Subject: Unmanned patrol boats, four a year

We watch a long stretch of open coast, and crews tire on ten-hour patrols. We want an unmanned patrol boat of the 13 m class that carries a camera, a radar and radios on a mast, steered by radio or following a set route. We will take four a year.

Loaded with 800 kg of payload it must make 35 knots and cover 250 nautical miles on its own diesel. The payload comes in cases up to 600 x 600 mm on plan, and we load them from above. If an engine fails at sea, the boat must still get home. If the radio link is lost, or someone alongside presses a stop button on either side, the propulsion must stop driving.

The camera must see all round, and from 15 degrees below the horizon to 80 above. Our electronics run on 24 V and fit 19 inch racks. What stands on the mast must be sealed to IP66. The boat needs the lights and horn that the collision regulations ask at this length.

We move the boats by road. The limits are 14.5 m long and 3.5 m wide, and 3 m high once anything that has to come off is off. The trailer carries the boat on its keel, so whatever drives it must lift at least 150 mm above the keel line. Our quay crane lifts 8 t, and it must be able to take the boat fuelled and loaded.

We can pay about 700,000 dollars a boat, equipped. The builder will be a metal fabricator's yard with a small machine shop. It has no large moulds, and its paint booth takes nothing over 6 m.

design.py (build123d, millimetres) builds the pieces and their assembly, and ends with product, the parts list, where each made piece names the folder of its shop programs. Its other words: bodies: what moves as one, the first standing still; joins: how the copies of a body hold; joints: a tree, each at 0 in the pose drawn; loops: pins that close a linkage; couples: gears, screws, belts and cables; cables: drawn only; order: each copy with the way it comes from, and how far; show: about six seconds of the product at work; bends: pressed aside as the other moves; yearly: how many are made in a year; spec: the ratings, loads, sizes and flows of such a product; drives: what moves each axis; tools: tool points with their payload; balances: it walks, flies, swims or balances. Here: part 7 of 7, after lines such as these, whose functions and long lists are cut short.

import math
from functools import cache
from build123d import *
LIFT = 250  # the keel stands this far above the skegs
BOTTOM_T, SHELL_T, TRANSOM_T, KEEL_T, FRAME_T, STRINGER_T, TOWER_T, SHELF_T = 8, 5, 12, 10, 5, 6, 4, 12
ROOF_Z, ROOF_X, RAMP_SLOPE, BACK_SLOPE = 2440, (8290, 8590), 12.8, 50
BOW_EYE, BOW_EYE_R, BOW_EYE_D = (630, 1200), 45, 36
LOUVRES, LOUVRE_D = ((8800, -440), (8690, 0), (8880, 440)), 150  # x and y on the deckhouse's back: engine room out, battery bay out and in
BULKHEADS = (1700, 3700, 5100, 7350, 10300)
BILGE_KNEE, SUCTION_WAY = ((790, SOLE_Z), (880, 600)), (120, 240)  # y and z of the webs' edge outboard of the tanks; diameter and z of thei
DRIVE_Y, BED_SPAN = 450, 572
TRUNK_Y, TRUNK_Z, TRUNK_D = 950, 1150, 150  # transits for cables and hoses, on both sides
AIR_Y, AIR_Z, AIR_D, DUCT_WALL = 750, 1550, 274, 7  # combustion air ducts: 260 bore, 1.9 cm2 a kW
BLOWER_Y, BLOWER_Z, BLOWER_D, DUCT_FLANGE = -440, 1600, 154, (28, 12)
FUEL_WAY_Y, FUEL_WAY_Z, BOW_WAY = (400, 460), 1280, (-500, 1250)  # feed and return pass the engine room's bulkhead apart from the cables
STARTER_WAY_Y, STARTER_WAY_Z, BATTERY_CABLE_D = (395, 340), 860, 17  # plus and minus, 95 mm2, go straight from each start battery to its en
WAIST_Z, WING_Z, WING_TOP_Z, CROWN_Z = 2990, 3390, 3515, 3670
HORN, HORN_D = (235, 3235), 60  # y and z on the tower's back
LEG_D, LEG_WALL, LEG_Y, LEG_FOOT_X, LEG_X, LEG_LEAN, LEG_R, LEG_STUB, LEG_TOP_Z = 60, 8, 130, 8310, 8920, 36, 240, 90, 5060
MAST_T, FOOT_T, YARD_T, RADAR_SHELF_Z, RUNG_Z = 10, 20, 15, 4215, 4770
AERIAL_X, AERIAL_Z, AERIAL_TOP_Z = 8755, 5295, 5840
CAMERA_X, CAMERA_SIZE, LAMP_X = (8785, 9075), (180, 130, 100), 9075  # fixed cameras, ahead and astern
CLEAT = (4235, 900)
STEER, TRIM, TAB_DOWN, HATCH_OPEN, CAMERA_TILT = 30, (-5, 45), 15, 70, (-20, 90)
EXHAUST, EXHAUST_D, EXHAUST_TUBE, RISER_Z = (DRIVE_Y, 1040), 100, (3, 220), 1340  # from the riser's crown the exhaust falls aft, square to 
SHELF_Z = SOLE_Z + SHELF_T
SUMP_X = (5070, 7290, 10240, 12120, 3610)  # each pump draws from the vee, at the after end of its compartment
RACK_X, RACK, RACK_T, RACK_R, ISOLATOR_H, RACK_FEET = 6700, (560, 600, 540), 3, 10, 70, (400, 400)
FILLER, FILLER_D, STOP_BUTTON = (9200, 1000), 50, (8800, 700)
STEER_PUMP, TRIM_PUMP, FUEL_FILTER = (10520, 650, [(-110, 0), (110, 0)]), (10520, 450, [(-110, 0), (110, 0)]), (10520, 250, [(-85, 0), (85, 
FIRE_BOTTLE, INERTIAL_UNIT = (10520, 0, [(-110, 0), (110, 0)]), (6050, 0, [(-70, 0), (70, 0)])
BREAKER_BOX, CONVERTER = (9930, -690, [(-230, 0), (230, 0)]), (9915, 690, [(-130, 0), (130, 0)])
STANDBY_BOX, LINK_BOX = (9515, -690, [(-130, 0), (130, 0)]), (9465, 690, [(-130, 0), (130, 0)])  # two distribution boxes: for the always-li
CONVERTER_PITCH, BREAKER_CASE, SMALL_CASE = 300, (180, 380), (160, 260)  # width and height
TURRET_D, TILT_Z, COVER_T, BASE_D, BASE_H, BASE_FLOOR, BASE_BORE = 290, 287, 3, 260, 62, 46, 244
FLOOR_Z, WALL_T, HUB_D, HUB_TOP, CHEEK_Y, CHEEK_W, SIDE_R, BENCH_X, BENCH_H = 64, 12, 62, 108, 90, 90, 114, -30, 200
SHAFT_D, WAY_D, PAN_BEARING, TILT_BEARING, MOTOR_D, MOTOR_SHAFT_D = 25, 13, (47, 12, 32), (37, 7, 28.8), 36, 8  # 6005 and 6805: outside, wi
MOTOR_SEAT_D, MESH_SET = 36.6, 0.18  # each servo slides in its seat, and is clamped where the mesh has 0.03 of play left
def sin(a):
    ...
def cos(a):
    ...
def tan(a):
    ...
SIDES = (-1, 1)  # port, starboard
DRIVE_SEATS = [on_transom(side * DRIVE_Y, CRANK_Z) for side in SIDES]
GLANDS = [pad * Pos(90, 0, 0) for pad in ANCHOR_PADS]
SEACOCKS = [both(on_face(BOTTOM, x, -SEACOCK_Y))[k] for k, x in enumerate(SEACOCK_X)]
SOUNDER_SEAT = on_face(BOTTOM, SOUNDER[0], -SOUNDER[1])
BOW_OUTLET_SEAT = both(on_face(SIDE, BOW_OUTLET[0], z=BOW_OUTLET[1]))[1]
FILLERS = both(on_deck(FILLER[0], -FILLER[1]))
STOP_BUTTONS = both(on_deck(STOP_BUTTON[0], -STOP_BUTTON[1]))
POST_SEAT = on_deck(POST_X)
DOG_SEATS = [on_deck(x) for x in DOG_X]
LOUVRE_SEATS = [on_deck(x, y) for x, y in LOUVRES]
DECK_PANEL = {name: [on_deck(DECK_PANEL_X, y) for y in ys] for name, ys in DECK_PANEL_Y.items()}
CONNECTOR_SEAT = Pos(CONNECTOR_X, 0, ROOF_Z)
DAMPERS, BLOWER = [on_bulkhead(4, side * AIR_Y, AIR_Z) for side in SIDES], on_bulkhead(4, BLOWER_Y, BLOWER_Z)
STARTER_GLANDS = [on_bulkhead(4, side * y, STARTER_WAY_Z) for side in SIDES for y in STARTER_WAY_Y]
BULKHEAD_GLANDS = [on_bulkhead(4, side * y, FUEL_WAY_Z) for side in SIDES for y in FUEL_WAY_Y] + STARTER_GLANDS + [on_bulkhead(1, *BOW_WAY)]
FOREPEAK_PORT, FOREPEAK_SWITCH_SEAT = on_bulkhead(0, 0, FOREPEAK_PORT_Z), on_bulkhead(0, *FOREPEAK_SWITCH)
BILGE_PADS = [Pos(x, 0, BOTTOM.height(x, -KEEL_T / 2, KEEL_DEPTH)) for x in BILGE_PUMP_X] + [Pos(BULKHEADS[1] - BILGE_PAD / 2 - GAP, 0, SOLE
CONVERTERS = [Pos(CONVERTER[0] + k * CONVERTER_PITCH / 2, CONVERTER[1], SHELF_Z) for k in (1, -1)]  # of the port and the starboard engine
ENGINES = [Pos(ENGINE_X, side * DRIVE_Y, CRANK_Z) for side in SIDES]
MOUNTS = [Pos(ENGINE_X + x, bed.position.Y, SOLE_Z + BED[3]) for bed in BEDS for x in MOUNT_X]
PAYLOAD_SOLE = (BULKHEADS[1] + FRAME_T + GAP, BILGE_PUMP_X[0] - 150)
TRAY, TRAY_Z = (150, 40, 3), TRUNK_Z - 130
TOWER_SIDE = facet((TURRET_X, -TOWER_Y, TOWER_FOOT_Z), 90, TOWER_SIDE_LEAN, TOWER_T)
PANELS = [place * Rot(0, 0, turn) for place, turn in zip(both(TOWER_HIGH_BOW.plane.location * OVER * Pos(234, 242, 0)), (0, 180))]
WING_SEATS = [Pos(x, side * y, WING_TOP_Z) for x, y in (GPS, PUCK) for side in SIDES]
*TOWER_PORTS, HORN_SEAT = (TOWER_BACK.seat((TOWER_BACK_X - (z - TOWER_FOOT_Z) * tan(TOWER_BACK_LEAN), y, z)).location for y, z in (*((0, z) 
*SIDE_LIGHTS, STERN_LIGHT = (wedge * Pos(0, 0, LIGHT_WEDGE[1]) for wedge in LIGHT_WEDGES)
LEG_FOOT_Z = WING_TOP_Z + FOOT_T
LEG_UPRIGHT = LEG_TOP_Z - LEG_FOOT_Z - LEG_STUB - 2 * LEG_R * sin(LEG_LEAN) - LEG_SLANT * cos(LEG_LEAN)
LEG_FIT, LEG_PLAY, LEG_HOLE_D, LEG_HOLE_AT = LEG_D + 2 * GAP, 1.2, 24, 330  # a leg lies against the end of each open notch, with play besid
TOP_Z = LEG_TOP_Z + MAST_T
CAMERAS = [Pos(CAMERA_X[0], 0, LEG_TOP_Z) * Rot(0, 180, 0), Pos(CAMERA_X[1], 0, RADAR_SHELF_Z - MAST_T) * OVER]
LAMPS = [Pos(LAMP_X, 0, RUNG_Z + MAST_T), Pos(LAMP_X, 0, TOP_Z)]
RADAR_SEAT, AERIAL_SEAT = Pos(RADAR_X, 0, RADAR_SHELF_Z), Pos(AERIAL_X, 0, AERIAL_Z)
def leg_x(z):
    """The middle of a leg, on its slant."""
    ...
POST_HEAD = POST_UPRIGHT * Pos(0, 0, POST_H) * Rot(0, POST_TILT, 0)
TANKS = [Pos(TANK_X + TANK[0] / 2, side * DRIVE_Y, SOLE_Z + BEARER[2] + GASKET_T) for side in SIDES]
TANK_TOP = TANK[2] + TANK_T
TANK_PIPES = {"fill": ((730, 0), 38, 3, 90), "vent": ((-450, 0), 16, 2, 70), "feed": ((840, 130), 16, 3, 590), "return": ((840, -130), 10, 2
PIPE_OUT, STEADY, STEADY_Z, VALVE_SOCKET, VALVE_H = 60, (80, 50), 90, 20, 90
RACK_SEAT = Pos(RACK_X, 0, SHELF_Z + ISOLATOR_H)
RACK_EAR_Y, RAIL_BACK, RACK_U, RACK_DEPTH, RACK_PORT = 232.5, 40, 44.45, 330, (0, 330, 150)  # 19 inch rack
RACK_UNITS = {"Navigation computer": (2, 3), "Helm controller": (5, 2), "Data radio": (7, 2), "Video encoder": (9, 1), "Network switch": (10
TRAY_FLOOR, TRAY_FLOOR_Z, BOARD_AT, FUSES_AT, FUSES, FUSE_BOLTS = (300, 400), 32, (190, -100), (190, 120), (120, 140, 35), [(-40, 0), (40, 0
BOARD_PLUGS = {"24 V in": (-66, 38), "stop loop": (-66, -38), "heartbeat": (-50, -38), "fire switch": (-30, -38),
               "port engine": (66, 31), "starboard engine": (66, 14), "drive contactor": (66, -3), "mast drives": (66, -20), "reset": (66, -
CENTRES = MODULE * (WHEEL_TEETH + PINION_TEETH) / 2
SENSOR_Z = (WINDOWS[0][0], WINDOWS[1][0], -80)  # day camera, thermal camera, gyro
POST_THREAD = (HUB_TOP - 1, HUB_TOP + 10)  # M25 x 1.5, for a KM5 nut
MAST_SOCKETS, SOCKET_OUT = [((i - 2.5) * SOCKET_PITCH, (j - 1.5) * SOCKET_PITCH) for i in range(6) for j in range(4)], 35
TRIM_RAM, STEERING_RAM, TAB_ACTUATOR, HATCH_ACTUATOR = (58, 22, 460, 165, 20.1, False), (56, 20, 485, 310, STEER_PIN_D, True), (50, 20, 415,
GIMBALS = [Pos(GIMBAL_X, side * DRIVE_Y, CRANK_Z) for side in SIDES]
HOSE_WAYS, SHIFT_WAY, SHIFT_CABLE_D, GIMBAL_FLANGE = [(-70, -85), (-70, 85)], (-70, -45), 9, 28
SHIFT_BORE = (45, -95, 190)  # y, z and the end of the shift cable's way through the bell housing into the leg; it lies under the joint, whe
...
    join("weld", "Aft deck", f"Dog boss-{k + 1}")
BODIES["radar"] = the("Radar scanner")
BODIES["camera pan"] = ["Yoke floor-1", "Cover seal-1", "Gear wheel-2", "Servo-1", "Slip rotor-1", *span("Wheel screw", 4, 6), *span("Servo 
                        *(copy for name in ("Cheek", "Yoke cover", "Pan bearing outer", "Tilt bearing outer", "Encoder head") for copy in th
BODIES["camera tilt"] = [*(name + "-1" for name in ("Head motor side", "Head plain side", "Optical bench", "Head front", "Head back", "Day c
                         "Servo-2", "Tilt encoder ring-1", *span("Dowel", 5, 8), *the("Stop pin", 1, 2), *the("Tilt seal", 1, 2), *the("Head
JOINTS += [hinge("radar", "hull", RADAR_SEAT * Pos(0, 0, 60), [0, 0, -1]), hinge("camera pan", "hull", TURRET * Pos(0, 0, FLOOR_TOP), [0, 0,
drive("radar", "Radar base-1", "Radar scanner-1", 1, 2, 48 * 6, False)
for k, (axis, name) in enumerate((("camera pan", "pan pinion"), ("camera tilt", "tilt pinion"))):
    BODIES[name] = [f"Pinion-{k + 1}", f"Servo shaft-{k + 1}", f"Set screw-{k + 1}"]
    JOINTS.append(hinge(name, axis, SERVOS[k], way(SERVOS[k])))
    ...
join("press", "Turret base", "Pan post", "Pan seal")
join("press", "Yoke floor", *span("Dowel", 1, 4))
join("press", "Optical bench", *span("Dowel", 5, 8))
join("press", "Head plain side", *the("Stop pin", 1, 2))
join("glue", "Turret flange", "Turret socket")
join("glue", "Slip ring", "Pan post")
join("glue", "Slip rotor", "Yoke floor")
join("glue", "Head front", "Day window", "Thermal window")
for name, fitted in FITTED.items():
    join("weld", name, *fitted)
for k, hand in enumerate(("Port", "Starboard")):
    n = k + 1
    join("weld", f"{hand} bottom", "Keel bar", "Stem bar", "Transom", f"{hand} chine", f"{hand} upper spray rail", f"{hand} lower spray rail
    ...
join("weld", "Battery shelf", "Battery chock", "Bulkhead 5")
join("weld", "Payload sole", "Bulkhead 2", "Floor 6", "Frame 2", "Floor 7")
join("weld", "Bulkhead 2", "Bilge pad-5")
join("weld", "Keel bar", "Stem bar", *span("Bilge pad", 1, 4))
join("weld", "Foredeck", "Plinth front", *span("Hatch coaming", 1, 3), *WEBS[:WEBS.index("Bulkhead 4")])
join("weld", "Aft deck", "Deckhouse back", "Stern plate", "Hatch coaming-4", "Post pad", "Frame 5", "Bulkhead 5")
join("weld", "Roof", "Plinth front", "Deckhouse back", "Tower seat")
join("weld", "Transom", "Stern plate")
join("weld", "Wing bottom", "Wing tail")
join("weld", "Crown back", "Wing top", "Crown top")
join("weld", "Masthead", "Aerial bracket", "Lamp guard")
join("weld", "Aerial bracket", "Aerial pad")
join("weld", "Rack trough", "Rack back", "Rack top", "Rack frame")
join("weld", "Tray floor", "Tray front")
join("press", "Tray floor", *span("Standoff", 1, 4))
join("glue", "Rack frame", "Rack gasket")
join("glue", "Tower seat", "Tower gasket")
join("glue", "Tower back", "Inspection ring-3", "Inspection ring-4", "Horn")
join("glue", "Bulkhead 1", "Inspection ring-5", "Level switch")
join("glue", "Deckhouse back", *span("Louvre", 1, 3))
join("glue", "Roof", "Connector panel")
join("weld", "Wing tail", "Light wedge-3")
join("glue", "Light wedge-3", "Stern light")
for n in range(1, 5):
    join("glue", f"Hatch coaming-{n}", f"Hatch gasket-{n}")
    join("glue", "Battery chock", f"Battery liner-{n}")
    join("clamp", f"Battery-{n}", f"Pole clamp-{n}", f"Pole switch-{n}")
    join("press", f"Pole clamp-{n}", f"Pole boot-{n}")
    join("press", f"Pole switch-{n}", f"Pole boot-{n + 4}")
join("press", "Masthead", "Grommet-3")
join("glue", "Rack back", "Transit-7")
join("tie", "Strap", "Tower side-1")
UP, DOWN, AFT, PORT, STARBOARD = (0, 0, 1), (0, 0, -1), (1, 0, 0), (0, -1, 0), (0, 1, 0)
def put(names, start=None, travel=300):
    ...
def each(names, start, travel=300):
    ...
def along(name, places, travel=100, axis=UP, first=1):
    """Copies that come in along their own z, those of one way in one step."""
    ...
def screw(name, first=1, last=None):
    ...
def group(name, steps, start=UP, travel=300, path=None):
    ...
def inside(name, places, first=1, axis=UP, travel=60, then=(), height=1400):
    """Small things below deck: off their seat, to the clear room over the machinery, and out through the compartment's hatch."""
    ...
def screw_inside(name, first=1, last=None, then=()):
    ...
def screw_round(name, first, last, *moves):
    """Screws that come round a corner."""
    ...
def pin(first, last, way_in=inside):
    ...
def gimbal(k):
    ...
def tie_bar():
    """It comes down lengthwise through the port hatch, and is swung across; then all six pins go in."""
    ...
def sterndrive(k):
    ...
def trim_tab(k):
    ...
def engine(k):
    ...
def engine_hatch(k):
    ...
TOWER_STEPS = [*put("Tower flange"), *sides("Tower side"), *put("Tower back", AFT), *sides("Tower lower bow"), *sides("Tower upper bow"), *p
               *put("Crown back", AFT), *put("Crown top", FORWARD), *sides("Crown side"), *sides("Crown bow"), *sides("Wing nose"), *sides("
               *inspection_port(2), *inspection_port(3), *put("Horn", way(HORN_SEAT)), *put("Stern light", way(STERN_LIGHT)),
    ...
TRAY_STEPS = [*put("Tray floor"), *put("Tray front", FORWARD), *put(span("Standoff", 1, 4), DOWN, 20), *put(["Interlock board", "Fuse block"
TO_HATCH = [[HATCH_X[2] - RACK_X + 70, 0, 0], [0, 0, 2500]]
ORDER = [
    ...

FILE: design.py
    *group("tray", TRAY_STEPS, path=TO_HATCH), *({"put": [name + "-1"], "path": TO_HATCH} for name in RACK_UNITS), *screw_round("Ear screw", 1, 24, *TO_HATCH),
    *({"put": [name + "-1"], "path": [[-10, 0, 0], [0, 0, 60], *TO_HATCH]} for name in ("Rack gasket", "Rack spacer", "Rack door")), *screw_round("Door screw", 1, 8, [0, 0, 60], *TO_HATCH),
    *gimbal(0), *gimbal(1), *tie_bar(), *inside("Engine mount", MOUNTS), *inside("Mount jack", MOUNTS),
    *inside("Foot washer", MOUNT_WASHERS, len(FOOT_TIES) + 1, travel=135), *screw_inside("Mount bolt", then=[(0, 0, 100)]), *engine(0), *engine(1), *sterndrive(0), *sterndrive(1),
    *trim_tab(0), *trim_tab(1), *pin(1, 4, along), *engine_hatch(0), *engine_hatch(1), *(step for name in ("Dog stud", "Hatch dog", "Dog washer", "Dog nut") for step in along(name, DOG_SEATS)),
    # the mast is built on the bench
    *each(["Tower gasket", "Tower spacer"], UP), *group("mast", TOWER_STEPS), *screw("Tower screw"), {"put": ["Strap-1"], "in_place": "tied"},
    *group("stern post", [*put("Stern post"), *put("Post flange-1", DOWN), *put("Post flange-2", UP), *put("Stern terminal", UP),
                          *screw_round("Terminal bolt", 5, 6, [0, 600, 0]), *screw_round("Terminal bolt", 7, 8, [0, -600, 0])]),
    *screw_round("Mast bolt", 5, 6, [0, 0, 60], [0, 600, 0]), *screw_round("Mast bolt", 7, 8, [0, 0, 60], [0, -600, 0]),
    *put(span("Hatch gasket", 1, 4), UP), *put(span("Hatch spacer", 1, 4), UP), *put(span("Hatch lid", 1, 4), UP), *screw("Hatch screw"),
]

# ---------------------------------------------------------------- cables and hoses
CABLES, LANES, MAST_LANES = [], ([], []), []
LEAD, POWER, DATA, HOSE, FUEL, DUCT = "black rubber", "#b8281e rubber", "#5a6470 rubber", "#1c1c1c rubber", "#8a6a2a rubber", "#8c9094 rubber"


def through(stations):
    return [[body, [round(v, 2) for v in at + Vector(0, 0, LIFT)], [round(v, 4) for v in heading.normalized()]] for body, at, heading in stations]


def lay(d, finish, stations):
    CABLES.append({"d": d, "finish": finish, "through": through(stations)})


def run(d, finish, *corners, body="hull"):
    """Straight from corner to corner, with bends of five diameters where there is room. A body's name among them carries the corners that follow."""
    points = []
    for corner in corners:
        if isinstance(corner, str):
            body = corner
        else:
            points.append((body, corner.position if isinstance(corner, Location) else Vector(corner)))
    legs = [b[1] - a[1] for a, b in zip(points, points[1:])]
    turns = [0, *(tan(a.get_angle(b) / 2) for a, b in zip(legs, legs[1:])), 0]
    stations = [(*points[0], legs[0])]
    for k in (k for k in range(1, len(legs)) if turns[k] > 0.001):
        reach = turns[k] * min(5 * d, *((legs[j].length - 1) / (turns[j] + turns[j + 1]) for j in (k - 1, k)))
        stations += [(points[k][0], points[k][1] + leg.normalized() * sign * reach, leg) for sign, leg in ((-1, legs[k - 1]), (1, legs[k]))]
    lay(d, finish, [*stations, (*points[-1], legs[-1])])


def drape(d, finish, *points):
    """Rope and webbing, which hang in curves."""
    at = [Vector(point) for point in points]
    lay(d, finish, [("hull", p, (after - p).normalized() + (p - before).normalized()) for before, p, after in zip([2 * at[0] - at[1], *at], at, [*at[1:], 2 * at[-1] - at[-2]])])


def free_lane(taken, d, room):
    """The lowest free place in a round bundle."""
    grid = range(-room, room + 1, 2)
    taken.append(next((y, z, d) for z in grid for y in sorted(grid, key=abs) if math.hypot(y, z) + d / 2 <= room and all(math.hypot(y - a, z - b) > (d + c) / 2 + 1 for a, b, c in taken)))
    return taken[-1][:2]


def trunk(k, d, start, end):
    """Along the port or starboard trunk: down in the trays, and up through each bulkhead's transit."""
    y, z = free_lane(LANES[k], d, TRUNK_D // 2 - 13)
    low, high = sorted((start, end))
    stops = [(x + dx, drop) for x in BULKHEADS[2:] for dx, drop in ((-700, 60), (-150, 0), (150, 0), (700, 60)) if low + 120 < x + dx < high - 120 and BULKHEADS[2] - 200 < x + dx < BULKHEADS[-1] + 200]
    ends = [(x, 60 * all(abs(x - wall) > 600 for wall in BULKHEADS) * (BULKHEADS[2] < x < BULKHEADS[-1])) for x in (low, high)]
    return [(x, SIDES[k] * TRUNK_Y + y, TRUNK_Z + z - drop) for x, drop in [ends[0], *stops, ends[1]]][::1 if start < end else -1]


def down_to(end, height=1200):
    return [(*tuple(end)[:2], height), end]


def from_rack(source, k, d, end):
    """From the back of a unit, or along a lead from the tray, out of the rack and along a trunk."""
    (y, z), (x, _, floor) = free_lane(RACK_LANES, d, RACK_PORT[2] // 2 - 13), RACK_SEAT.position
    lead = [socket(source, 2 * y), socket(source, 2 * y, 3 * d)] if isinstance(source, str) else source
    port, way = floor + RACK_PORT[1] + z, trunk(k, d, x + RACK[0] / 2 + 170, end)
    return [*lead, (x + RACK[0] / 2 - 5 - 3 * d, y, port), (way[0][0], y, port), (way[0][0], SIDES[k] * 600, port), (way[0][0], SIDES[k] * 760, way[0][2]), *way]


def socket(unit, y, out=0):
    return RACK_FACE * Pos(RACK_DEPTH + out, y, (RACK_UNITS[unit][0] + RACK_UNITS[unit][1] / 2) * RACK_U)


def from_plug(name, across=0):
    """Up from a plug of the interlock board, and aft over its relays."""
    x, y = BOARD_PLUGS[name]
    return [BOARD_SEAT * Pos(*point) for point in ((x, y, 14), (x, y, 35), (RACK_DEPTH - BOARD_AT[0] + 45, y + across, 35))]


def from_fuses(y, out):
    return [FUSE_SEAT * Pos(FUSES[0] / 2, y, 18), FUSE_SEAT * Pos(RACK_DEPTH - FUSES_AT[0] + out, y, 18)]


def lid(unit, x, y):
    """A terminal on the lid of a box on the battery shelf."""
    return (unit[0] + x, unit[1] + y, SHELF_Z + (BREAKER_CASE if unit is BREAKER_BOX else SMALL_CASE)[1])


def out_of(unit, first, d, k, end):
    """From the next terminal on a box's lid, up and along a trunk."""
    OUTPUTS.append(unit)
    count = OUTPUTS.count(unit) - 1
    x, y, z = lid(unit, first + 22 * (count // 3), 25 * (count % 3))
    way = trunk(k, d, x, end)
    return [(x, y, z), (x, y, way[0][2] + (40 if unit is BREAKER_BOX else 170)), *way]


def from_breakers(d, k, end):
    return out_of(BREAKER_BOX, -50, d, k, end)


def from_standby(d, k, end):
    return out_of(STANDBY_BOX, -10, d, k, end)


def arch(d, finish, start, end, height):
    run(d, finish, *down_to(start, height)[::-1], *down_to(end, height))


def terminal(pole, side):
    """The port or starboard stud on a battery's pole."""
    x, y, z = (pole * Pos(SWITCH_OUT, 0, POLE_H)).position
    return x, y + side * TWIN_Y, z


def up_the_tower(source, d, top):
    """Lays a cable from the rack to the next socket of the connector panel; its mate goes on from the plug above."""
    x, y, _ = (CONNECTOR_SEAT * Pos(*MAST_SOCKETS[len(MAST_LANES)], 0)).position
    MAST_LANES.append(d)
    run(d, DATA, *from_rack(source, 1, d, x), (x, 600, 1300), (x, y, 1700), (x, y, ROOF_Z - SOCKET_OUT))
    return [(x, y, ROOF_Z + SOCKET_OUT), (x, y, top)]


def to_deck(d, finish, way_in, seat):
    """From the port trunk up to a fitting in the deckhouse's back."""
    x, _, z = way_in[-1]
    behind_it = (seat * Pos(0, 0, -130)).position
    run(d, finish, *way_in, (x, -1060, z + 220), (x, -1000, 1870), (x, behind_it.Y, 1870), behind_it, seat * Pos(0, 0, -45))


def in_wing(unit, d, end):
    way = up_the_tower(unit, d, (WING_Z + WING_TOP_Z) / 2 - 8)
    return [*way, *down_to(end, way[-1][2])]


def up_the_leg(unit, side, d, across, out):
    """Inside a mast leg, to the hole on its slant or out of its top."""
    y, knee, radius = side * LEG_Y + across, LEG_FOOT_Z + LEG_STUB, LEG_R * tan(LEG_LEAN / 4)
    first = [(LEG_FOOT_X, y, knee + radius), (LEG_FOOT_X + LEG_R * (1 - cos(LEG_LEAN)) - radius * sin(LEG_LEAN), y, knee + LEG_R * sin(LEG_LEAN) - radius * cos(LEG_LEAN))]
    hole = Vector(first[1]) + Vector(sin(LEG_LEAN), 0, cos(LEG_LEAN)) * (radius + LEG_HOLE_AT)
    upper = [(LEG_X + LEG_FOOT_X - x, y, 2 * LEG_FOOT_Z + LEG_STUB + LEG_TOP_Z - LEG_FOOT_Z - LEG_UPRIGHT - z) for x, _, z in first[::-1]]
    ending = [hole, hole + Vector(-cos(LEG_LEAN), 0, sin(LEG_LEAN)) * 70] if out else [*upper, (LEG_X, y, TOP_Z + 45)]
    return [*in_wing(unit, d, first[0]), first[1], *ending]


# Hoses are drawn up to their spigots; they are pushed on and clamped. Cables are tied in the trays, and have service loops behind the rack's units
# Rails; each battery has a switch and a 500 A slow fuse on its positive pole, and every pole has a boot
#   12 V start, two: one 200 Ah battery and one 180 A alternator each; 600 A to each starter, in 2 x 95 mm2, 4.3 m out and back: 0.5 V.
#     Both go to the link box, in 2 x 95 mm2. Its switch lets either battery start either engine; it feeds each engine controller from both (25 A, 2 x 4 mm2), and each converter while its engine runs (160 A, 2 x 50 mm2).
#   24 V house: two 200 Ah batteries in series, linked by two 50 mm2, charged with 75 A by each converter; 250 A through the breaker box, in 2 x 95 mm2.
#   24 V standby, always live: 80 A from the tap ahead of the pole switch to the standby box, in 2 x 16 mm2. It feeds bilge pumps, flood alarm, hatch actuators and both key switches, and the shore socket charges through it.
#     The main switch works the pole switches from here; a flood alarm shuts the house bank's too, so that the helm controller wakes and calls.
#   24 V drives: 135 A from the house rail through the drive contactor, which the interlock board holds in. It feeds steering and trim pumps, tab actuators, fuel valves, dampers and blower.
#   24 V rack: 50 A from the house rail to the fuse block, in 2 x 10 mm2, and a fused lead from there to each unit; the network switch passes 10 A on to the terminals.
#   24 V mast drives: 5 A from the fuse block through a relay of the interlock board, to turret and radar.
#   12 V cameras: 0.6 A from the 1 A output of the gyro and servo controller in the head.
# Loads, their drivers and cables
#   Engines: engine controller, by a CAN cable from the helm controller and a run cable from the interlock board.
#   Shift actuators, 4 A each: engine controller; a push-pull cable from each works the leg's clutches, ahead, neutral and astern.
#   Steering pumps, 31 A each: their own CAN controllers, 2 x 6 mm2 from the drive rail and a CAN cable; the rams' position sensors and bypass valves go to them along the hoses.
#   Trim pumps, 25 A each: reversing outputs of the breaker box, on the drive rail, 2 x 6 mm2; the trim senders go to the engine controllers.
#   Tab actuators, 5 A each, with end switches and potentiometer: reversing outputs of the breaker box, on the drive rail, 5 x 1 mm2. They lock themselves.
#   Hatch actuators, 2 A each, likewise: reversing outputs of the standby box, 5 x 1 mm2. The helm controller can run them only while the drive rail is up. The second key switch on deck runs them
#     for as long as its key is held, from the house bank or the shore socket, with the stop loop open and engines and steering dead.
#   Fuel valves and fire dampers, 0.3 A each, and blower, 4 A: the drive rail, 2 x 1 mm2; without it their springs shut tanks and engine room.
#   Bilge pumps, 4 A each: their level probes, 3 x 1.5 mm2 from the standby box, which reports them and the forepeak's level switch to the helm controller.
#   Pan and tilt servos, 1 A each, with brakes and encoders, and both cameras: the gyro and servo controller in the head, through the turret's socket, the slip ring and the port trunnion.
#   Radar motor, 1.3 A: the radar's own driver, by a supply lead and an Ethernet cable. Fixed cameras, lamps, horn, terminals and antennas: one cable each from the rack.
#   All cables of the mast part at the connector panel, which a hand reaches through the tower's lower port.
#   Inertial unit, depth sounder, fuel senders: helm controller, one cable each. Rack cooler, 13 A, and interlock board: the fuse block.
#   Stop loop: both stop buttons and the fire bottle's discharge switch in series with a self-holding relay, which only the reset button pulls in again. Its contact feeds the four relays that
#     let both engines run and hold in drive contactor and mast drives; a lost heartbeat drops those four too. The board reports an open loop to the helm controller, and the bottle's second contact a fire.
RACK_LANES, OUTPUTS, STOP = [], [], "#d8b020 rubber"
VENT_KNEE_Z = 1420  # from its bend under the filler each vent hose falls all the way to its tank, with the bow up too
TAB_LEAD_X = 10700  # each tab actuator's lead is out at the side by here, ahead of the hatch actuator's swing
arch(BATTERY_CABLE_D, POWER, terminal(PLUS_POLES[1], 1), lid(BREAKER_BOX, 185, -50), 980)
arch(BATTERY_CABLE_D, LEAD, terminal(MINUS_POLES[2], 1), lid(BREAKER_BOX, -185, -50), 980)
for side in SIDES:
    arch(14, POWER, terminal(MINUS_POLES[1], side), terminal(PLUS_POLES[2], side), 830)
arch(STANDBY_CABLE_D, POWER, terminal(PLUS_POLES[1], -1), lid(STANDBY_BOX, 95, 65), 900)
arch(STANDBY_CABLE_D, LEAD, terminal(MINUS_POLES[2], -1), lid(STANDBY_BOX, 95, -60), 870)
arch(6, DATA, lid(STANDBY_BOX, 95, -35), lid(BREAKER_BOX, -195, 5), 905)  # alarm, hatch commands and the state of the drive rail
for j, k in enumerate((0, 3, 1)):  # the switch in the house bank's link stays shut, and is opened by hand only
    arch(CONTROL_LEAD_D, LEAD, lid(STANDBY_BOX, 95, 15 * j), (PLUS_POLES[k] * Pos(SWITCH_COIL[0], 0, POLE_H + SWITCH_COIL[2])).position, 1060 + 8 * j)
arch(5, DATA, lid(BREAKER_BOX, -195, 60), lid(LINK_BOX, 60, -15), 1090)  # the parallel switch
for k, (seat, side) in enumerate(zip(CONVERTERS, SIDES)):
    arch(BATTERY_CABLE_D, POWER, terminal(PLUS_POLES[3 * k], side), lid(LINK_BOX, 60 + 30 * k, -60), 1010 - 100 * k)
    arch(BATTERY_CABLE_D, LEAD, terminal(MINUS_POLES[3 * k], side), lid(LINK_BOX, -90 + 90 * k, -60), 930 - 30 * k)
    for j, finish in enumerate((POWER, LEAD)):
        arch(14, finish, lid(LINK_BOX, 90, 55 - 40 * k - 20 * j), (seat * Pos(10, 55 - 40 * k - 20 * j, SMALL_CASE[1])).position, 860 - 30 * k)
    arch(16, POWER, (seat * Pos(80, 40, SMALL_CASE[1])).position, lid(BREAKER_BOX, 100 - 30 * k, -50), 1030)
    controller = ENGINES[k] * Pos(-690, 180, 490)
    way_out = trunk(1, 5, seat.position.X + 50, 10660)
    run(5, DATA, *down_to((seat * Pos(50, 65, SMALL_CASE[1])).position, way_out[0][2] + 40)[::-1], *way_out, (10680, controller.position.Y, 1180), *down_to(controller.position, 1180))
    controller = ENGINES[k] * Pos(-690, 150, 490)
    run(8, POWER, *out_of(LINK_BOX, 0, 8, 1, 10540 - 15 * k), (10560 - 15 * k, 780, 1230), (10700, controller.position.Y, 1230), *down_to(controller.position, 1230))
for source, d, finish, y in ((from_fuses(-50, 50), 14, POWER, 60), ("Helm controller", 8, DATA, -60), (from_plug("drive contactor"), 5, STOP, 0)):
    way_in = from_rack(source, 0, d, BREAKER_BOX[0] - 170)
    run(d, finish, *way_in, *down_to((way_in[-1][0], BREAKER_BOX[1] + y, SHELF_Z + 380), way_in[-1][2] + 40))

for j, unit in enumerate(RACK_UNITS):
    y, out = 10 * j + 15, 35 + 10 * j
    run(6, POWER, *from_fuses(y, out), socket(unit, FUSES_AT[1] + y, out), socket(unit, FUSES_AT[1] + y))
    if unit != "Network switch":
        run(5, DATA, *(socket(name, -175 - 10 * j, reach) for name, reach in ((unit, 0), (unit, 30), ("Network switch", 30), ("Network switch", 0))))
way_in = from_fuses(0, 100)
run(6, POWER, *way_in, way_in[-1] * Pos(0, 0, 460), RACK_ROOF * Pos(60, 40, -27), RACK_ROOF * Pos(60, 40, RACK_T))
run(4, POWER, *from_plug("24 V in")[:2], FUSE_SEAT * Pos(BOARD_PLUGS["24 V in"][0], -FUSES[1] / 2 - 50, 42), FUSE_SEAT * Pos(-40, -FUSES[1] / 2 - 25, 18), FUSE_SEAT * Pos(-40, -FUSES[1] / 2, 18))
way_in = from_plug("heartbeat", -22)
run(4, DATA, *way_in, socket("Helm controller", way_in[-1].position.Y, 45), socket("Helm controller", way_in[-1].position.Y))
run(5, STOP, *from_rack(from_plug("stop loop", -12), 0, 5, 8680), (8680, -1100, 1400), (8680, -1000, 1900), STOP_BUTTONS[0] * Pos(0, 0, -130), STOP_BUTTONS[0] * Pos(0, 0, -45))
link_in, link_out = ([button * Pos(x, y * way(button, (0, -side, 0))[1], -35) for x, y in ((0, 11), (0, 90), (250, 90))] for button, side in zip(STOP_BUTTONS, SIDES))
run(5, STOP, *link_in, *link_out[::-1])  # round the louvres

to_deck(5, STOP, from_rack(from_plug("reset"), 0, 5, 8720), DECK_PANEL["Reset button"][0])
to_deck(5, LEAD, from_standby(5, 0, 8760), DECK_PANEL["Main switch"][0])
to_deck(14, POWER, from_standby(14, 0, 8790), DECK_PANEL["Shore socket"][0])
to_deck(5, LEAD, from_standby(5, 0, 8810), DECK_PANEL["Main switch"][1])
for source, finish, y in ((from_plug("fire switch", -2), STOP, -8), ("Helm controller", DATA, 8)):
    way_out = from_rack(source, 0, 5, FIRE_BOTTLE[0])
    run(5, finish, *way_out, *down_to((FIRE_BOTTLE[0], y, SHELF_Z + 570), way_out[-1][2]))
for seat, d in zip((*DAMPERS, BLOWER), (AIR_D, AIR_D, BLOWER_D)):
    way_out, plug = from_breakers(6, 0, 10490), (seat * Pos(d / 2 + 30, 0, 105)).position
    run(6, LEAD, *way_out, (10490, -880, plug.Z - 90), (10490, plug.Y, plug.Z - 90), (10490, plug.Y, plug.Z), plug)
run(LOUVRE_D, DUCT, LOUVRE_SEATS[0] * Pos(0, 0, -70), LOUVRE_SEATS[0] * Pos(0, 0, -480), (8950, BLOWER_Y, BLOWER_Z - 100), (9700, BLOWER_Y, BLOWER_Z), BLOWER * Pos(0, 0, -45))
run(LOUVRE_D, DUCT, LOUVRE_SEATS[2] * Pos(0, 0, -70), LOUVRE_SEATS[2] * Pos(0, 0, -520), (8900, 200, 1520), (9520, 100, 1520), (9520, 100, 1050))  # fresh air, down to the batteries

# The fore hold's pump stands on its after bulkhead.
pump_at, neck, gland = BILGE_PADS[-1] * Pos(0, 0, SHELF_T), BOW_OUTLET_SEAT * Pos(0, 0, -FITTINGS["Bilge outlet"][2]), BULKHEAD_GLANDS[-1]
run(34, WHITE, pump_at * Pos(0, 0, 145), (SUMP_X[-1], 0, 1600), neck * Pos(0, 0, -300), neck)
run(28, WHITE, pump_at * Pos(0, -36, 110), pump_at * Pos(0, -150, 110), (SUMP_X[-1], -150, 330), (SUMP_X[-1], -32, 170), (SUMP_X[-1], -32, 48))
run(8, LEAD, *from_standby(8, 0, 4850), (4650, -700, 1250), gland * Pos(0, 0, 300), gland * Pos(0, 0, -170), pump_at * Pos(-110, 0, 300), pump_at * Pos(-110, 0, 110), pump_at * Pos(-36, 0, 110))
run(4, DATA, pump_at * Pos(0, 36, 110), pump_at * Pos(0, 90, 110), pump_at * Pos(0, 90, 420), FOREPEAK_SWITCH_SEAT * Pos(-380, 0, 110), FOREPEAK_SWITCH_SEAT * Pos(0, 0, 110), FOREPEAK_SWITCH_SEAT * Pos(0, 0, 16))

for pad, sump, outlet, k in zip(BILGE_PADS, SUMP_X, OUTLET_PLACES, (0, 1, 0, 1)):
    (x, _, z), neck = pad.position, outlet * Pos(0, 0, -FITTINGS["Bilge outlet"][2])
    way_out = trunk(k, 34, min(x, 10590), neck.position.X - math.copysign(260, neck.position.X - x))
    run(34, WHITE, (x, 0, z + SHELF_T + 145), (x, 0, 1330), (way_out[0][0], SIDES[k] * 650, 1330), *way_out[:-1], (*way_out[-1][:2], max(way_out[-1][2], TRAY_Z + 100)), neck * Pos(0, 0, -190), neck)
    run(28, WHITE, (x + 36, 0, SUCTION_WAY[1]), (sump, -30, SUCTION_WAY[1]), (sump, -30, 38))
    way_out = from_standby(8, 0, min(x - 80, 10620))
    run(8, LEAD, *way_out, (way_out[-1][0], -700, 1250), (x - 80, -40, 1250), (x - 80, 0, z + 110), (x - 36, 0, z + 110))

for k, (hand, side) in enumerate(zip(HANDS, SIDES)):
    engine_at, gimbal_at, tank_at = ENGINES[k], GIMBALS[k], TANKS[k]
    plus, minus = (terminal(poles[3 * k], -side) for poles in (PLUS_POLES, MINUS_POLES))
    for start, finish, gland, end in zip((plus, minus), (POWER, LEAD), STARTER_GLANDS[2 * k:], (engine_at * Pos(-520, -225, 100), engine_at * Pos(-520, -205, 60))):
        y, z = end.position.Y - 30, end.position.Z + 10
        run(BATTERY_CABLE_D, finish, *down_to(start, STARTER_WAY_Z)[::-1], (start[0] + 200, gland.position.Y, STARTER_WAY_Z), gland * Pos(0, 0, 290), (10880, y, z), (11300, y, z), (11420, *tuple(end.position)[1:]), end)
    run(8, DATA, *from_rack("Helm controller", 1, 8, 10570), (10600, side * DRIVE_Y + 220, 1200), *down_to((engine_at * Pos(-650, 220, 490)).position))
    for unit, height in ((STEER_PUMP, 230), (TRIM_PUMP, 280)):
        way_out = from_breakers(12, 0, unit[0] - 38)
        run(12, POWER, *way_out, *down_to((unit[0] - 38, side * unit[1], SHELF_Z + height), way_out[-1][2]))
    way_out = from_rack("Helm controller", 1, 6, STEER_PUMP[0] - 65)
    run(6, DATA, *way_out, *down_to((STEER_PUMP[0] - 65, side * STEER_PUMP[1], SHELF_Z + 230), way_out[-1][2]))
    barrel = HATCH_RAMS[k][0]
    way_out = from_standby(8, 0, 10600)
    run(8, LEAD, *way_out, (10600, side * 780, 1260), (10540, barrel.position.Y, 1050), f"{hand} hatch barrel", barrel * Pos(110, -side * 90, 0), barrel * Pos(110, -side * HATCH_ACTUATOR[0] / 2, 0))
    gland, barrel = GLANDS[k], TAB_RAMS[k][0]
    way_out = from_breakers(8, 0, 10560)
    run(8, LEAD, *way_out, (10560, side * 700, 1330), (TAB_LEAD_X, side * 1120, 1330), (12050, side * 1120, 1100), gland * Pos(0, 0, -120), gland * Pos(0, 0, 150),
        f"{hand} tab barrel", barrel * Pos(80, 0, -110), barrel * Pos(80, 0, -TAB_ACTUATOR[0] / 2))
    barrel = STEERING_RAMS[k][0]
    for j, port in enumerate((75, STEERING_RAM[2] - 80)):
        y, z, end = side * (STEER_PUMP[1] + 30 * j), SHELF_Z + 50, (barrel * Pos(port, 0, 0)).position
        run(12, HOSE, (STEER_PUMP[0] + 90, y, z), (10740 - 30 * j, y, z), (10800 - 30 * j, side * 1080, 760 + 20 * j), (11900, side * 1080, 760 + 20 * j), (12040, side * 1080, 900),
            f"{hand} steering barrel", (end.X, end.Y, end.Z + 120), (end.X, end.Y, end.Z + STEERING_RAM[0] / 2))
    for j, across in enumerate(SIDES):
        barrel, hole = TRIM_RAMS[2 * k + j][0], DRIVE_SEATS[k] * Pos(*HOSE_WAYS[1 - j], 0)
        for i, port in enumerate((75, 200)):
            y, lane, z = side * TRIM_PUMP[1] + 24 * (2 * j + i) - 36, side * (60 + 14 * i), 520 + 14 * j
            hose, end = hole * Pos(11 * i - 5.5, 0, 0), (barrel * Pos(port, 0, 0)).position
            run(10, HOSE, (TRIM_PUMP[0] + 90, y, z), (10770, y, z), (10880, lane, z), (12125 + 14 * i, lane, 500 + 12 * j), (12125 + 14 * i, hose.position.Y, 500 + 12 * j), hose * Pos(0, 0, -75), hose * Pos(0, 0, 62),
                gimbal_at * Pos(-105, across * 300, -90 + 12 * i), f"{hand} trim {('left', 'right')[j]} barrel", (end.X, end.Y + across * 130, end.Z), (end.X, end.Y + across * TRIM_RAM[0] / 2, end.Z))
    # The trim sender's lead and the shift cable go down close to the transom, behind ram and tie bar.
    run(5, DATA, engine_at * Pos(-500, 280, 490), engine_at * Pos(-500, 280, 570), engine_at * Pos(250, 215, 570), engine_at * Pos(240, 215, 200), DRIVE_SEATS[k] * Pos(110, -85, -110), DRIVE_SEATS[k] * Pos(110, -85, 0))
    run(5, LEAD, engine_at * Pos(-470, 220, 460), SHIFT_ACTUATORS[k] * Pos(-75, 0, 30))
    run(SHIFT_CABLE_D, HOSE, SHIFT_ACTUATORS[k] * Pos(75, 0, 50), engine_at * Pos(-260, 220, 480), engine_at * Pos(-200, 220, 530), engine_at * Pos(250, 190, 530), engine_at * Pos(240, 190, 200), engine_at * Pos(110, 120, 110),
        SHIFT_SEATS[k] * Pos(0, 0, -170), SHIFT_SEATS[k] * Pos(0, 0, SHIFT_TIP))
    CABLES[-1]["through"] += through((f"{hand} trim", (gimbal_at * Pos(x, *SHIFT_BORE[:2])).position, Vector(AFT)) for x in (55, SHIFT_BORE[2]))  # it hangs free between bellows and bell housing
    pipe = lambda kind, up=0: tank_at * Pos(*TANK_PIPES[kind][0], TANK_TOP + PIPE_OUT + up)
    neck = FILLERS[k] * Pos(0, 0, -FITTINGS["Fuel filler"][2])
    run(46, HOSE, neck, neck * Pos(0, 0, -500), pipe("fill", 230), pipe("fill"))
    run(22, HOSE, pipe("vent"), pipe("vent", 170), (8950, side * 1000, VENT_KNEE_Z), (8950, side * 1000, neck.position.Z + 40), FILLERS[k] * Pos(-FILLER_D / 2, 0, -45))
    filter_top = (FUEL_FILTER[0], side * FUEL_FILTER[1], SHELF_Z + 380)
    feed, spill = ([gland * Pos(0, 0, -300), gland * Pos(0, 0, 110)] for gland in BULKHEAD_GLANDS[2 * k:2 * k + 2])
    run(16, FUEL, *down_to(pipe("feed", VALVE_H).position, FUEL_WAY_Z)[::-1], *feed, *down_to(filter_top, FUEL_WAY_Z))
    way_out, coil = from_breakers(5, 0, 9360), (FUEL_VALVES[k] * Pos(80, 0, 35)).position
    run(5, LEAD, *way_out, (9360, -800, 1210), (9360, coil.Y, 1210), (9360, coil.Y, coil.Z), coil)
    run(16, FUEL, (filter_top[0] + 62, filter_top[1], SHELF_Z + 315), (10720, filter_top[1], SHELF_Z + 315), engine_at * Pos(-1250, 0, 380), engine_at * Pos(-1020, 0, 380))
    run(16, FUEL, *down_to(pipe("return").position, FUEL_WAY_Z)[::-1], *spill, (10640, side * FUEL_WAY_Y[1], 1130), engine_at * Pos(-1300, 60, 410), engine_at * Pos(-1020, 60, 410))
    run(40, HOSE, SEACOCKS[k] * Pos(0, 0, -BOTTOM_T - 305), SEACOCKS[k] * Pos(0, 0, -BOTTOM_T - 420), (11130, side * 25, 710 - 80 * k), (11290, side * 25, 630), (11290, side * (DRIVE_Y - 170), 630))
    run(AIR_D - 4, DUCT, INTAKES[k] * Pos(DUCT_X, 0, -90), INTAKES[k] * Pos(DUCT_X, 0, -660), (9200, side * AIR_Y, AIR_Z), DAMPERS[k] * Pos(0, 0, -45))
    way_out = from_rack("Helm controller", k, 6, SENDERS[k].position.X)
    run(6, DATA, *way_out, (way_out[-1][0], side * 820, 1200), SENDERS[k] * Pos(0, 0, 130), SENDERS[k] * Pos(0, 0, 25))
    run(5, STOP, *from_rack(from_plug(f"{hand} engine"), k, 5, 10640), (10660, side * DRIVE_Y + 260, 1160), *down_to((engine_at * Pos(-560, 260, 490)).position, 1160))
    run(6, LEAD, *up_the_tower("Data radio", 6, PANELS[k].position.Z), PANELS[k] * Pos(0, 0, -70), PANELS[k])
    way_out = up_the_tower("Helm controller", 5, SIDE_LIGHTS[k].position.Z)
    run(5, LEAD, *way_out, SIDE_LIGHTS[k] * Pos(0, 0, -75), SIDE_LIGHTS[k] * Pos(0, 0, -25))

run(6, DATA, *from_rack("Helm controller", 0, 6, 10620), (10620, -700, 1000), SOUNDER_SEAT * Pos(0, 0, -450), SOUNDER_SEAT * Pos(0, 0, -80))
way_out = from_rack("Helm controller", 0, 6, RACK_X + 500)[:4]
run(6, DATA, *way_out, (way_out[-1][0], -400, 700), (INERTIAL_UNIT[0] + 20, -400, 700), *down_to((INERTIAL_UNIT[0] + 20, 0, SHELF_Z + 70), 700))
run(8, DATA, *from_rack("Network switch", 1, 8, 10580), (10580, 0, 1450), POST_SEAT * Pos(0, 0, -220), POST_SEAT * Pos(0, 0, 100), POST_HEAD * Pos(0, 0, -100), POST_HEAD * Pos(0, 0, MAST_T))
for seat in WING_SEATS:
    run(6, LEAD, *in_wing("Navigation computer", 6, seat.position))
run(8, DATA, *in_wing("Network switch", 8, SATCOM_HEAD.position))
run(6, DATA, *up_the_leg("Network switch", -1, 6, 4, True), RADAR_SEAT * Pos(0, 0, -140), RADAR_SEAT)
run(5, DATA, *up_the_leg("Video encoder", 1, 5, -4, True), (8560, 0, 4080), CAMERAS[1] * Pos(-200, 0, 50), CAMERAS[1] * Pos(-CAMERA_SIZE[0] / 2, 0, 50))
run(5, DATA, *up_the_leg("Video encoder", 1, 5, -6, False), (CAMERA_X[0], 130, TOP_Z + 45), CAMERAS[0] * Pos(0, 130, 50), CAMERAS[0] * Pos(0, CAMERA_SIZE[1] / 2, 50))
run(5, LEAD, *up_the_leg("Data radio", 1, 5, 6, False), (LEG_X - 40, 40, TOP_Z + 90), (AERIAL_X + 130, 30, AERIAL_Z + 40), (AERIAL_X + 78, 30, AERIAL_Z + 40))
run(5, LEAD, *up_the_leg("Helm controller", 1, 5, 0, False), (LAMP_X, 95, TOP_Z + 45), LAMPS[1] * Pos(0, 35, 45))
run(5, LEAD, LAMPS[1] * Pos(0, 52, 10), LAMPS[1] * Pos(0, 120, 10), LAMPS[0] * Pos(0, 120, 10), LAMPS[0] * Pos(0, 52, 10))
for side, aerial in zip(SIDES, YARD_AERIALS):
    run(5, LEAD, *up_the_leg("Data radio", side, 5, side * 4, True), (leg_x(4080) - 50, side * 190, 4100), YARD * Pos(-30, side * 200, -20), aerial * Pos(-70, 0, 22), aerial * Pos(-23, 0, 22))

run(5, LEAD, *up_the_tower("Helm controller", 5, STERN_LIGHT.position.Z), STERN_LIGHT * Pos(-40, 0, -90), STERN_LIGHT * Pos(0, 0, -50), STERN_LIGHT * Pos(0, 0, -25))
run(6, LEAD, *up_the_tower("Helm controller", 6, HORN[1]), HORN_SEAT * Pos(0, 0, -140), HORN_SEAT * Pos(0, 0, -70))
way_in = from_plug("mast drives", 6)
run(4, POWER, *from_fuses(-30, 80), way_in[-1] * Pos(35, 0, 0), *way_in[::-1])
run(4, POWER, *up_the_leg(from_plug("mast drives", -4), -1, 4, -1, True), RADAR_SEAT * Pos(8, 0, -140), RADAR_SEAT * Pos(8, 0, 0))
for source, d, finish, x in (("Video encoder", 5, DATA, -5), (from_plug("mast drives", 1), 4, POWER, 5)):
    run(d, finish, *up_the_tower(source, d, WING_Z), CROWN * Pos(x, 0, -130), CROWN * Pos(x, 0, -24))

run(5, DATA, CROWN * Pos(0, 0, 22), TURRET * Pos(0, 0, POST_THREAD[1] - 18))
in_turret = lambda *points: [TURRET * Pos(*point) for point in points]
run(5, DATA, *in_turret((0, -7, 123), (0, -50, 123), (66, -66, 123), (66, -110, 135), (0, -127, 200), (0, -130, TILT_Z), (0, -108, TILT_Z)),
    "camera tilt", *in_turret((0, -22, TILT_Z), (30, 0, 250), (30, 0, 207), (0, 0, 207)), body="camera pan")
run(4, LEAD, *in_turret((7, 0, 123), (30, 0, 123), (CENTRES - MESH_SET - MOTOR_D / 2, 0, 123)), body="camera pan")
run(2, DATA, *in_turret((0, 7, 123), (0, 25, 123), (-38, 25, 123), (-38, 0, 100), (-38, 0, FLOOR_Z)), body="camera pan")
run(2, DATA, *in_turret((5, 5, 123), (60, 60, 123), (60, 112, 130), (0, 112, 200), (0, 106, 225), (0, 106, TILT_Z - 45)), body="camera pan")
run(4, LEAD, *in_turret((0, 20, 207), (CENTRES, 20, 225), (CENTRES, 25, TILT_Z), (CENTRES, -2, TILT_Z)), body="camera tilt")
for z in SENSOR_Z[:2]:
    run(3, DATA, *in_turret((0, -12, 212), (14, -12, 212), (14, 12, TILT_Z + z - 20), (14, 0, TILT_Z + z), (BENCH_X, 0, TILT_Z + z)), body="camera tilt")

# The painter hangs from the bow eye to the port cleat; the strap's tails hang down the tower.
drape(22, "#23282c fabric", (BOW_EYE[0], 30, BOW_EYE[1]), (BOW_EYE[0], -30, BOW_EYE[1]), (720, -150, 1080), (1206, -480, 790), (1889, -800, 1146), (2600, -915, 1890), (2890, -890, 2118), (3200, -880, 2120),
      (CLEAT[0] - 100, -CLEAT[1], 2112))
for tail in (((7900, 2960), (7960, 2700), (8140, 2490)), ((8165, 2960), (8205, 2670), (8215, 2490)), ((8010, 2960), (8060, 2690), (8180, 2490))):
    drape(24, PIECES["Strap"]["finish"], *((x, -TOWER_SIDE.half_breadth(x, z) - 16, z) for x, z in tail))


def twin(**values):
    return {f"{hand} {name}": value for name, value in values.items() for hand in HANDS}

product = {
    "name": "Unmanned surface vessel, 13 m",
    "yearly": 4,
    "pieces": PIECES, "bodies": BODIES, "joins": JOINS, "joints": JOINTS, "loops": LOOPS, "couples": COUPLES, "drives": DRIVES, "order": ORDER, "cables": CABLES,
    "bends": [[f"Bellows-{n}", f"Bell housing-{n}"] for n in (1, 2)],
    "balances": True,
    "tools": [{"on": "Payload sole-1", "at": [sum(PAYLOAD_SOLE) / 2, 0, LIFT + SHELF_Z], "payload_kg": 800}],
    "show": [
        {"move": {**twin(propeller=720, tab=TAB_DOWN), "radar": 360, "camera pan": 60, "camera tilt": 30}, "seconds": 1.5},
        {"move": {**twin(propeller=1440, trim=TRIM[0]), "port steering": STEER, "radar": 720, "camera pan": -90, "camera tilt": CAMERA_TILT[0]}, "seconds": 1.5},
        {"move": {**twin(propeller=2160, trim=15), "port steering": -STEER, "radar": 1080, "camera pan": 120, "camera tilt": 60}, "seconds": 1.5},
        {"move": {**twin(trim=TRIM[1], tab=0), "port steering": 0, **UNDOGGED, "camera pan": 0, "camera tilt": 0}, "seconds": 1.2},
        {"move": twin(hatch=HATCH_OPEN), "seconds": 1},
    ],
    "spec": {"grams": 4700000, "size": [13180, 3110, None], "volts": 24, "ip": 66,
             # Cooling water leaves with the exhaust gas, and keeps hose and outlet cool.
             "hot": {outlet: 70 for outlet in the("Exhaust outlet", 1, 2)},
             "flows": [{"of": "water", "bar": 0.3, "in": spot(hose), "out": spot(pipe * Pos(0, 0, EXHAUST_TUBE[1] - 10)), "bore": 85} for hose, pipe in zip(EXHAUST_HOSES, EXHAUST_PIPES)]},
}
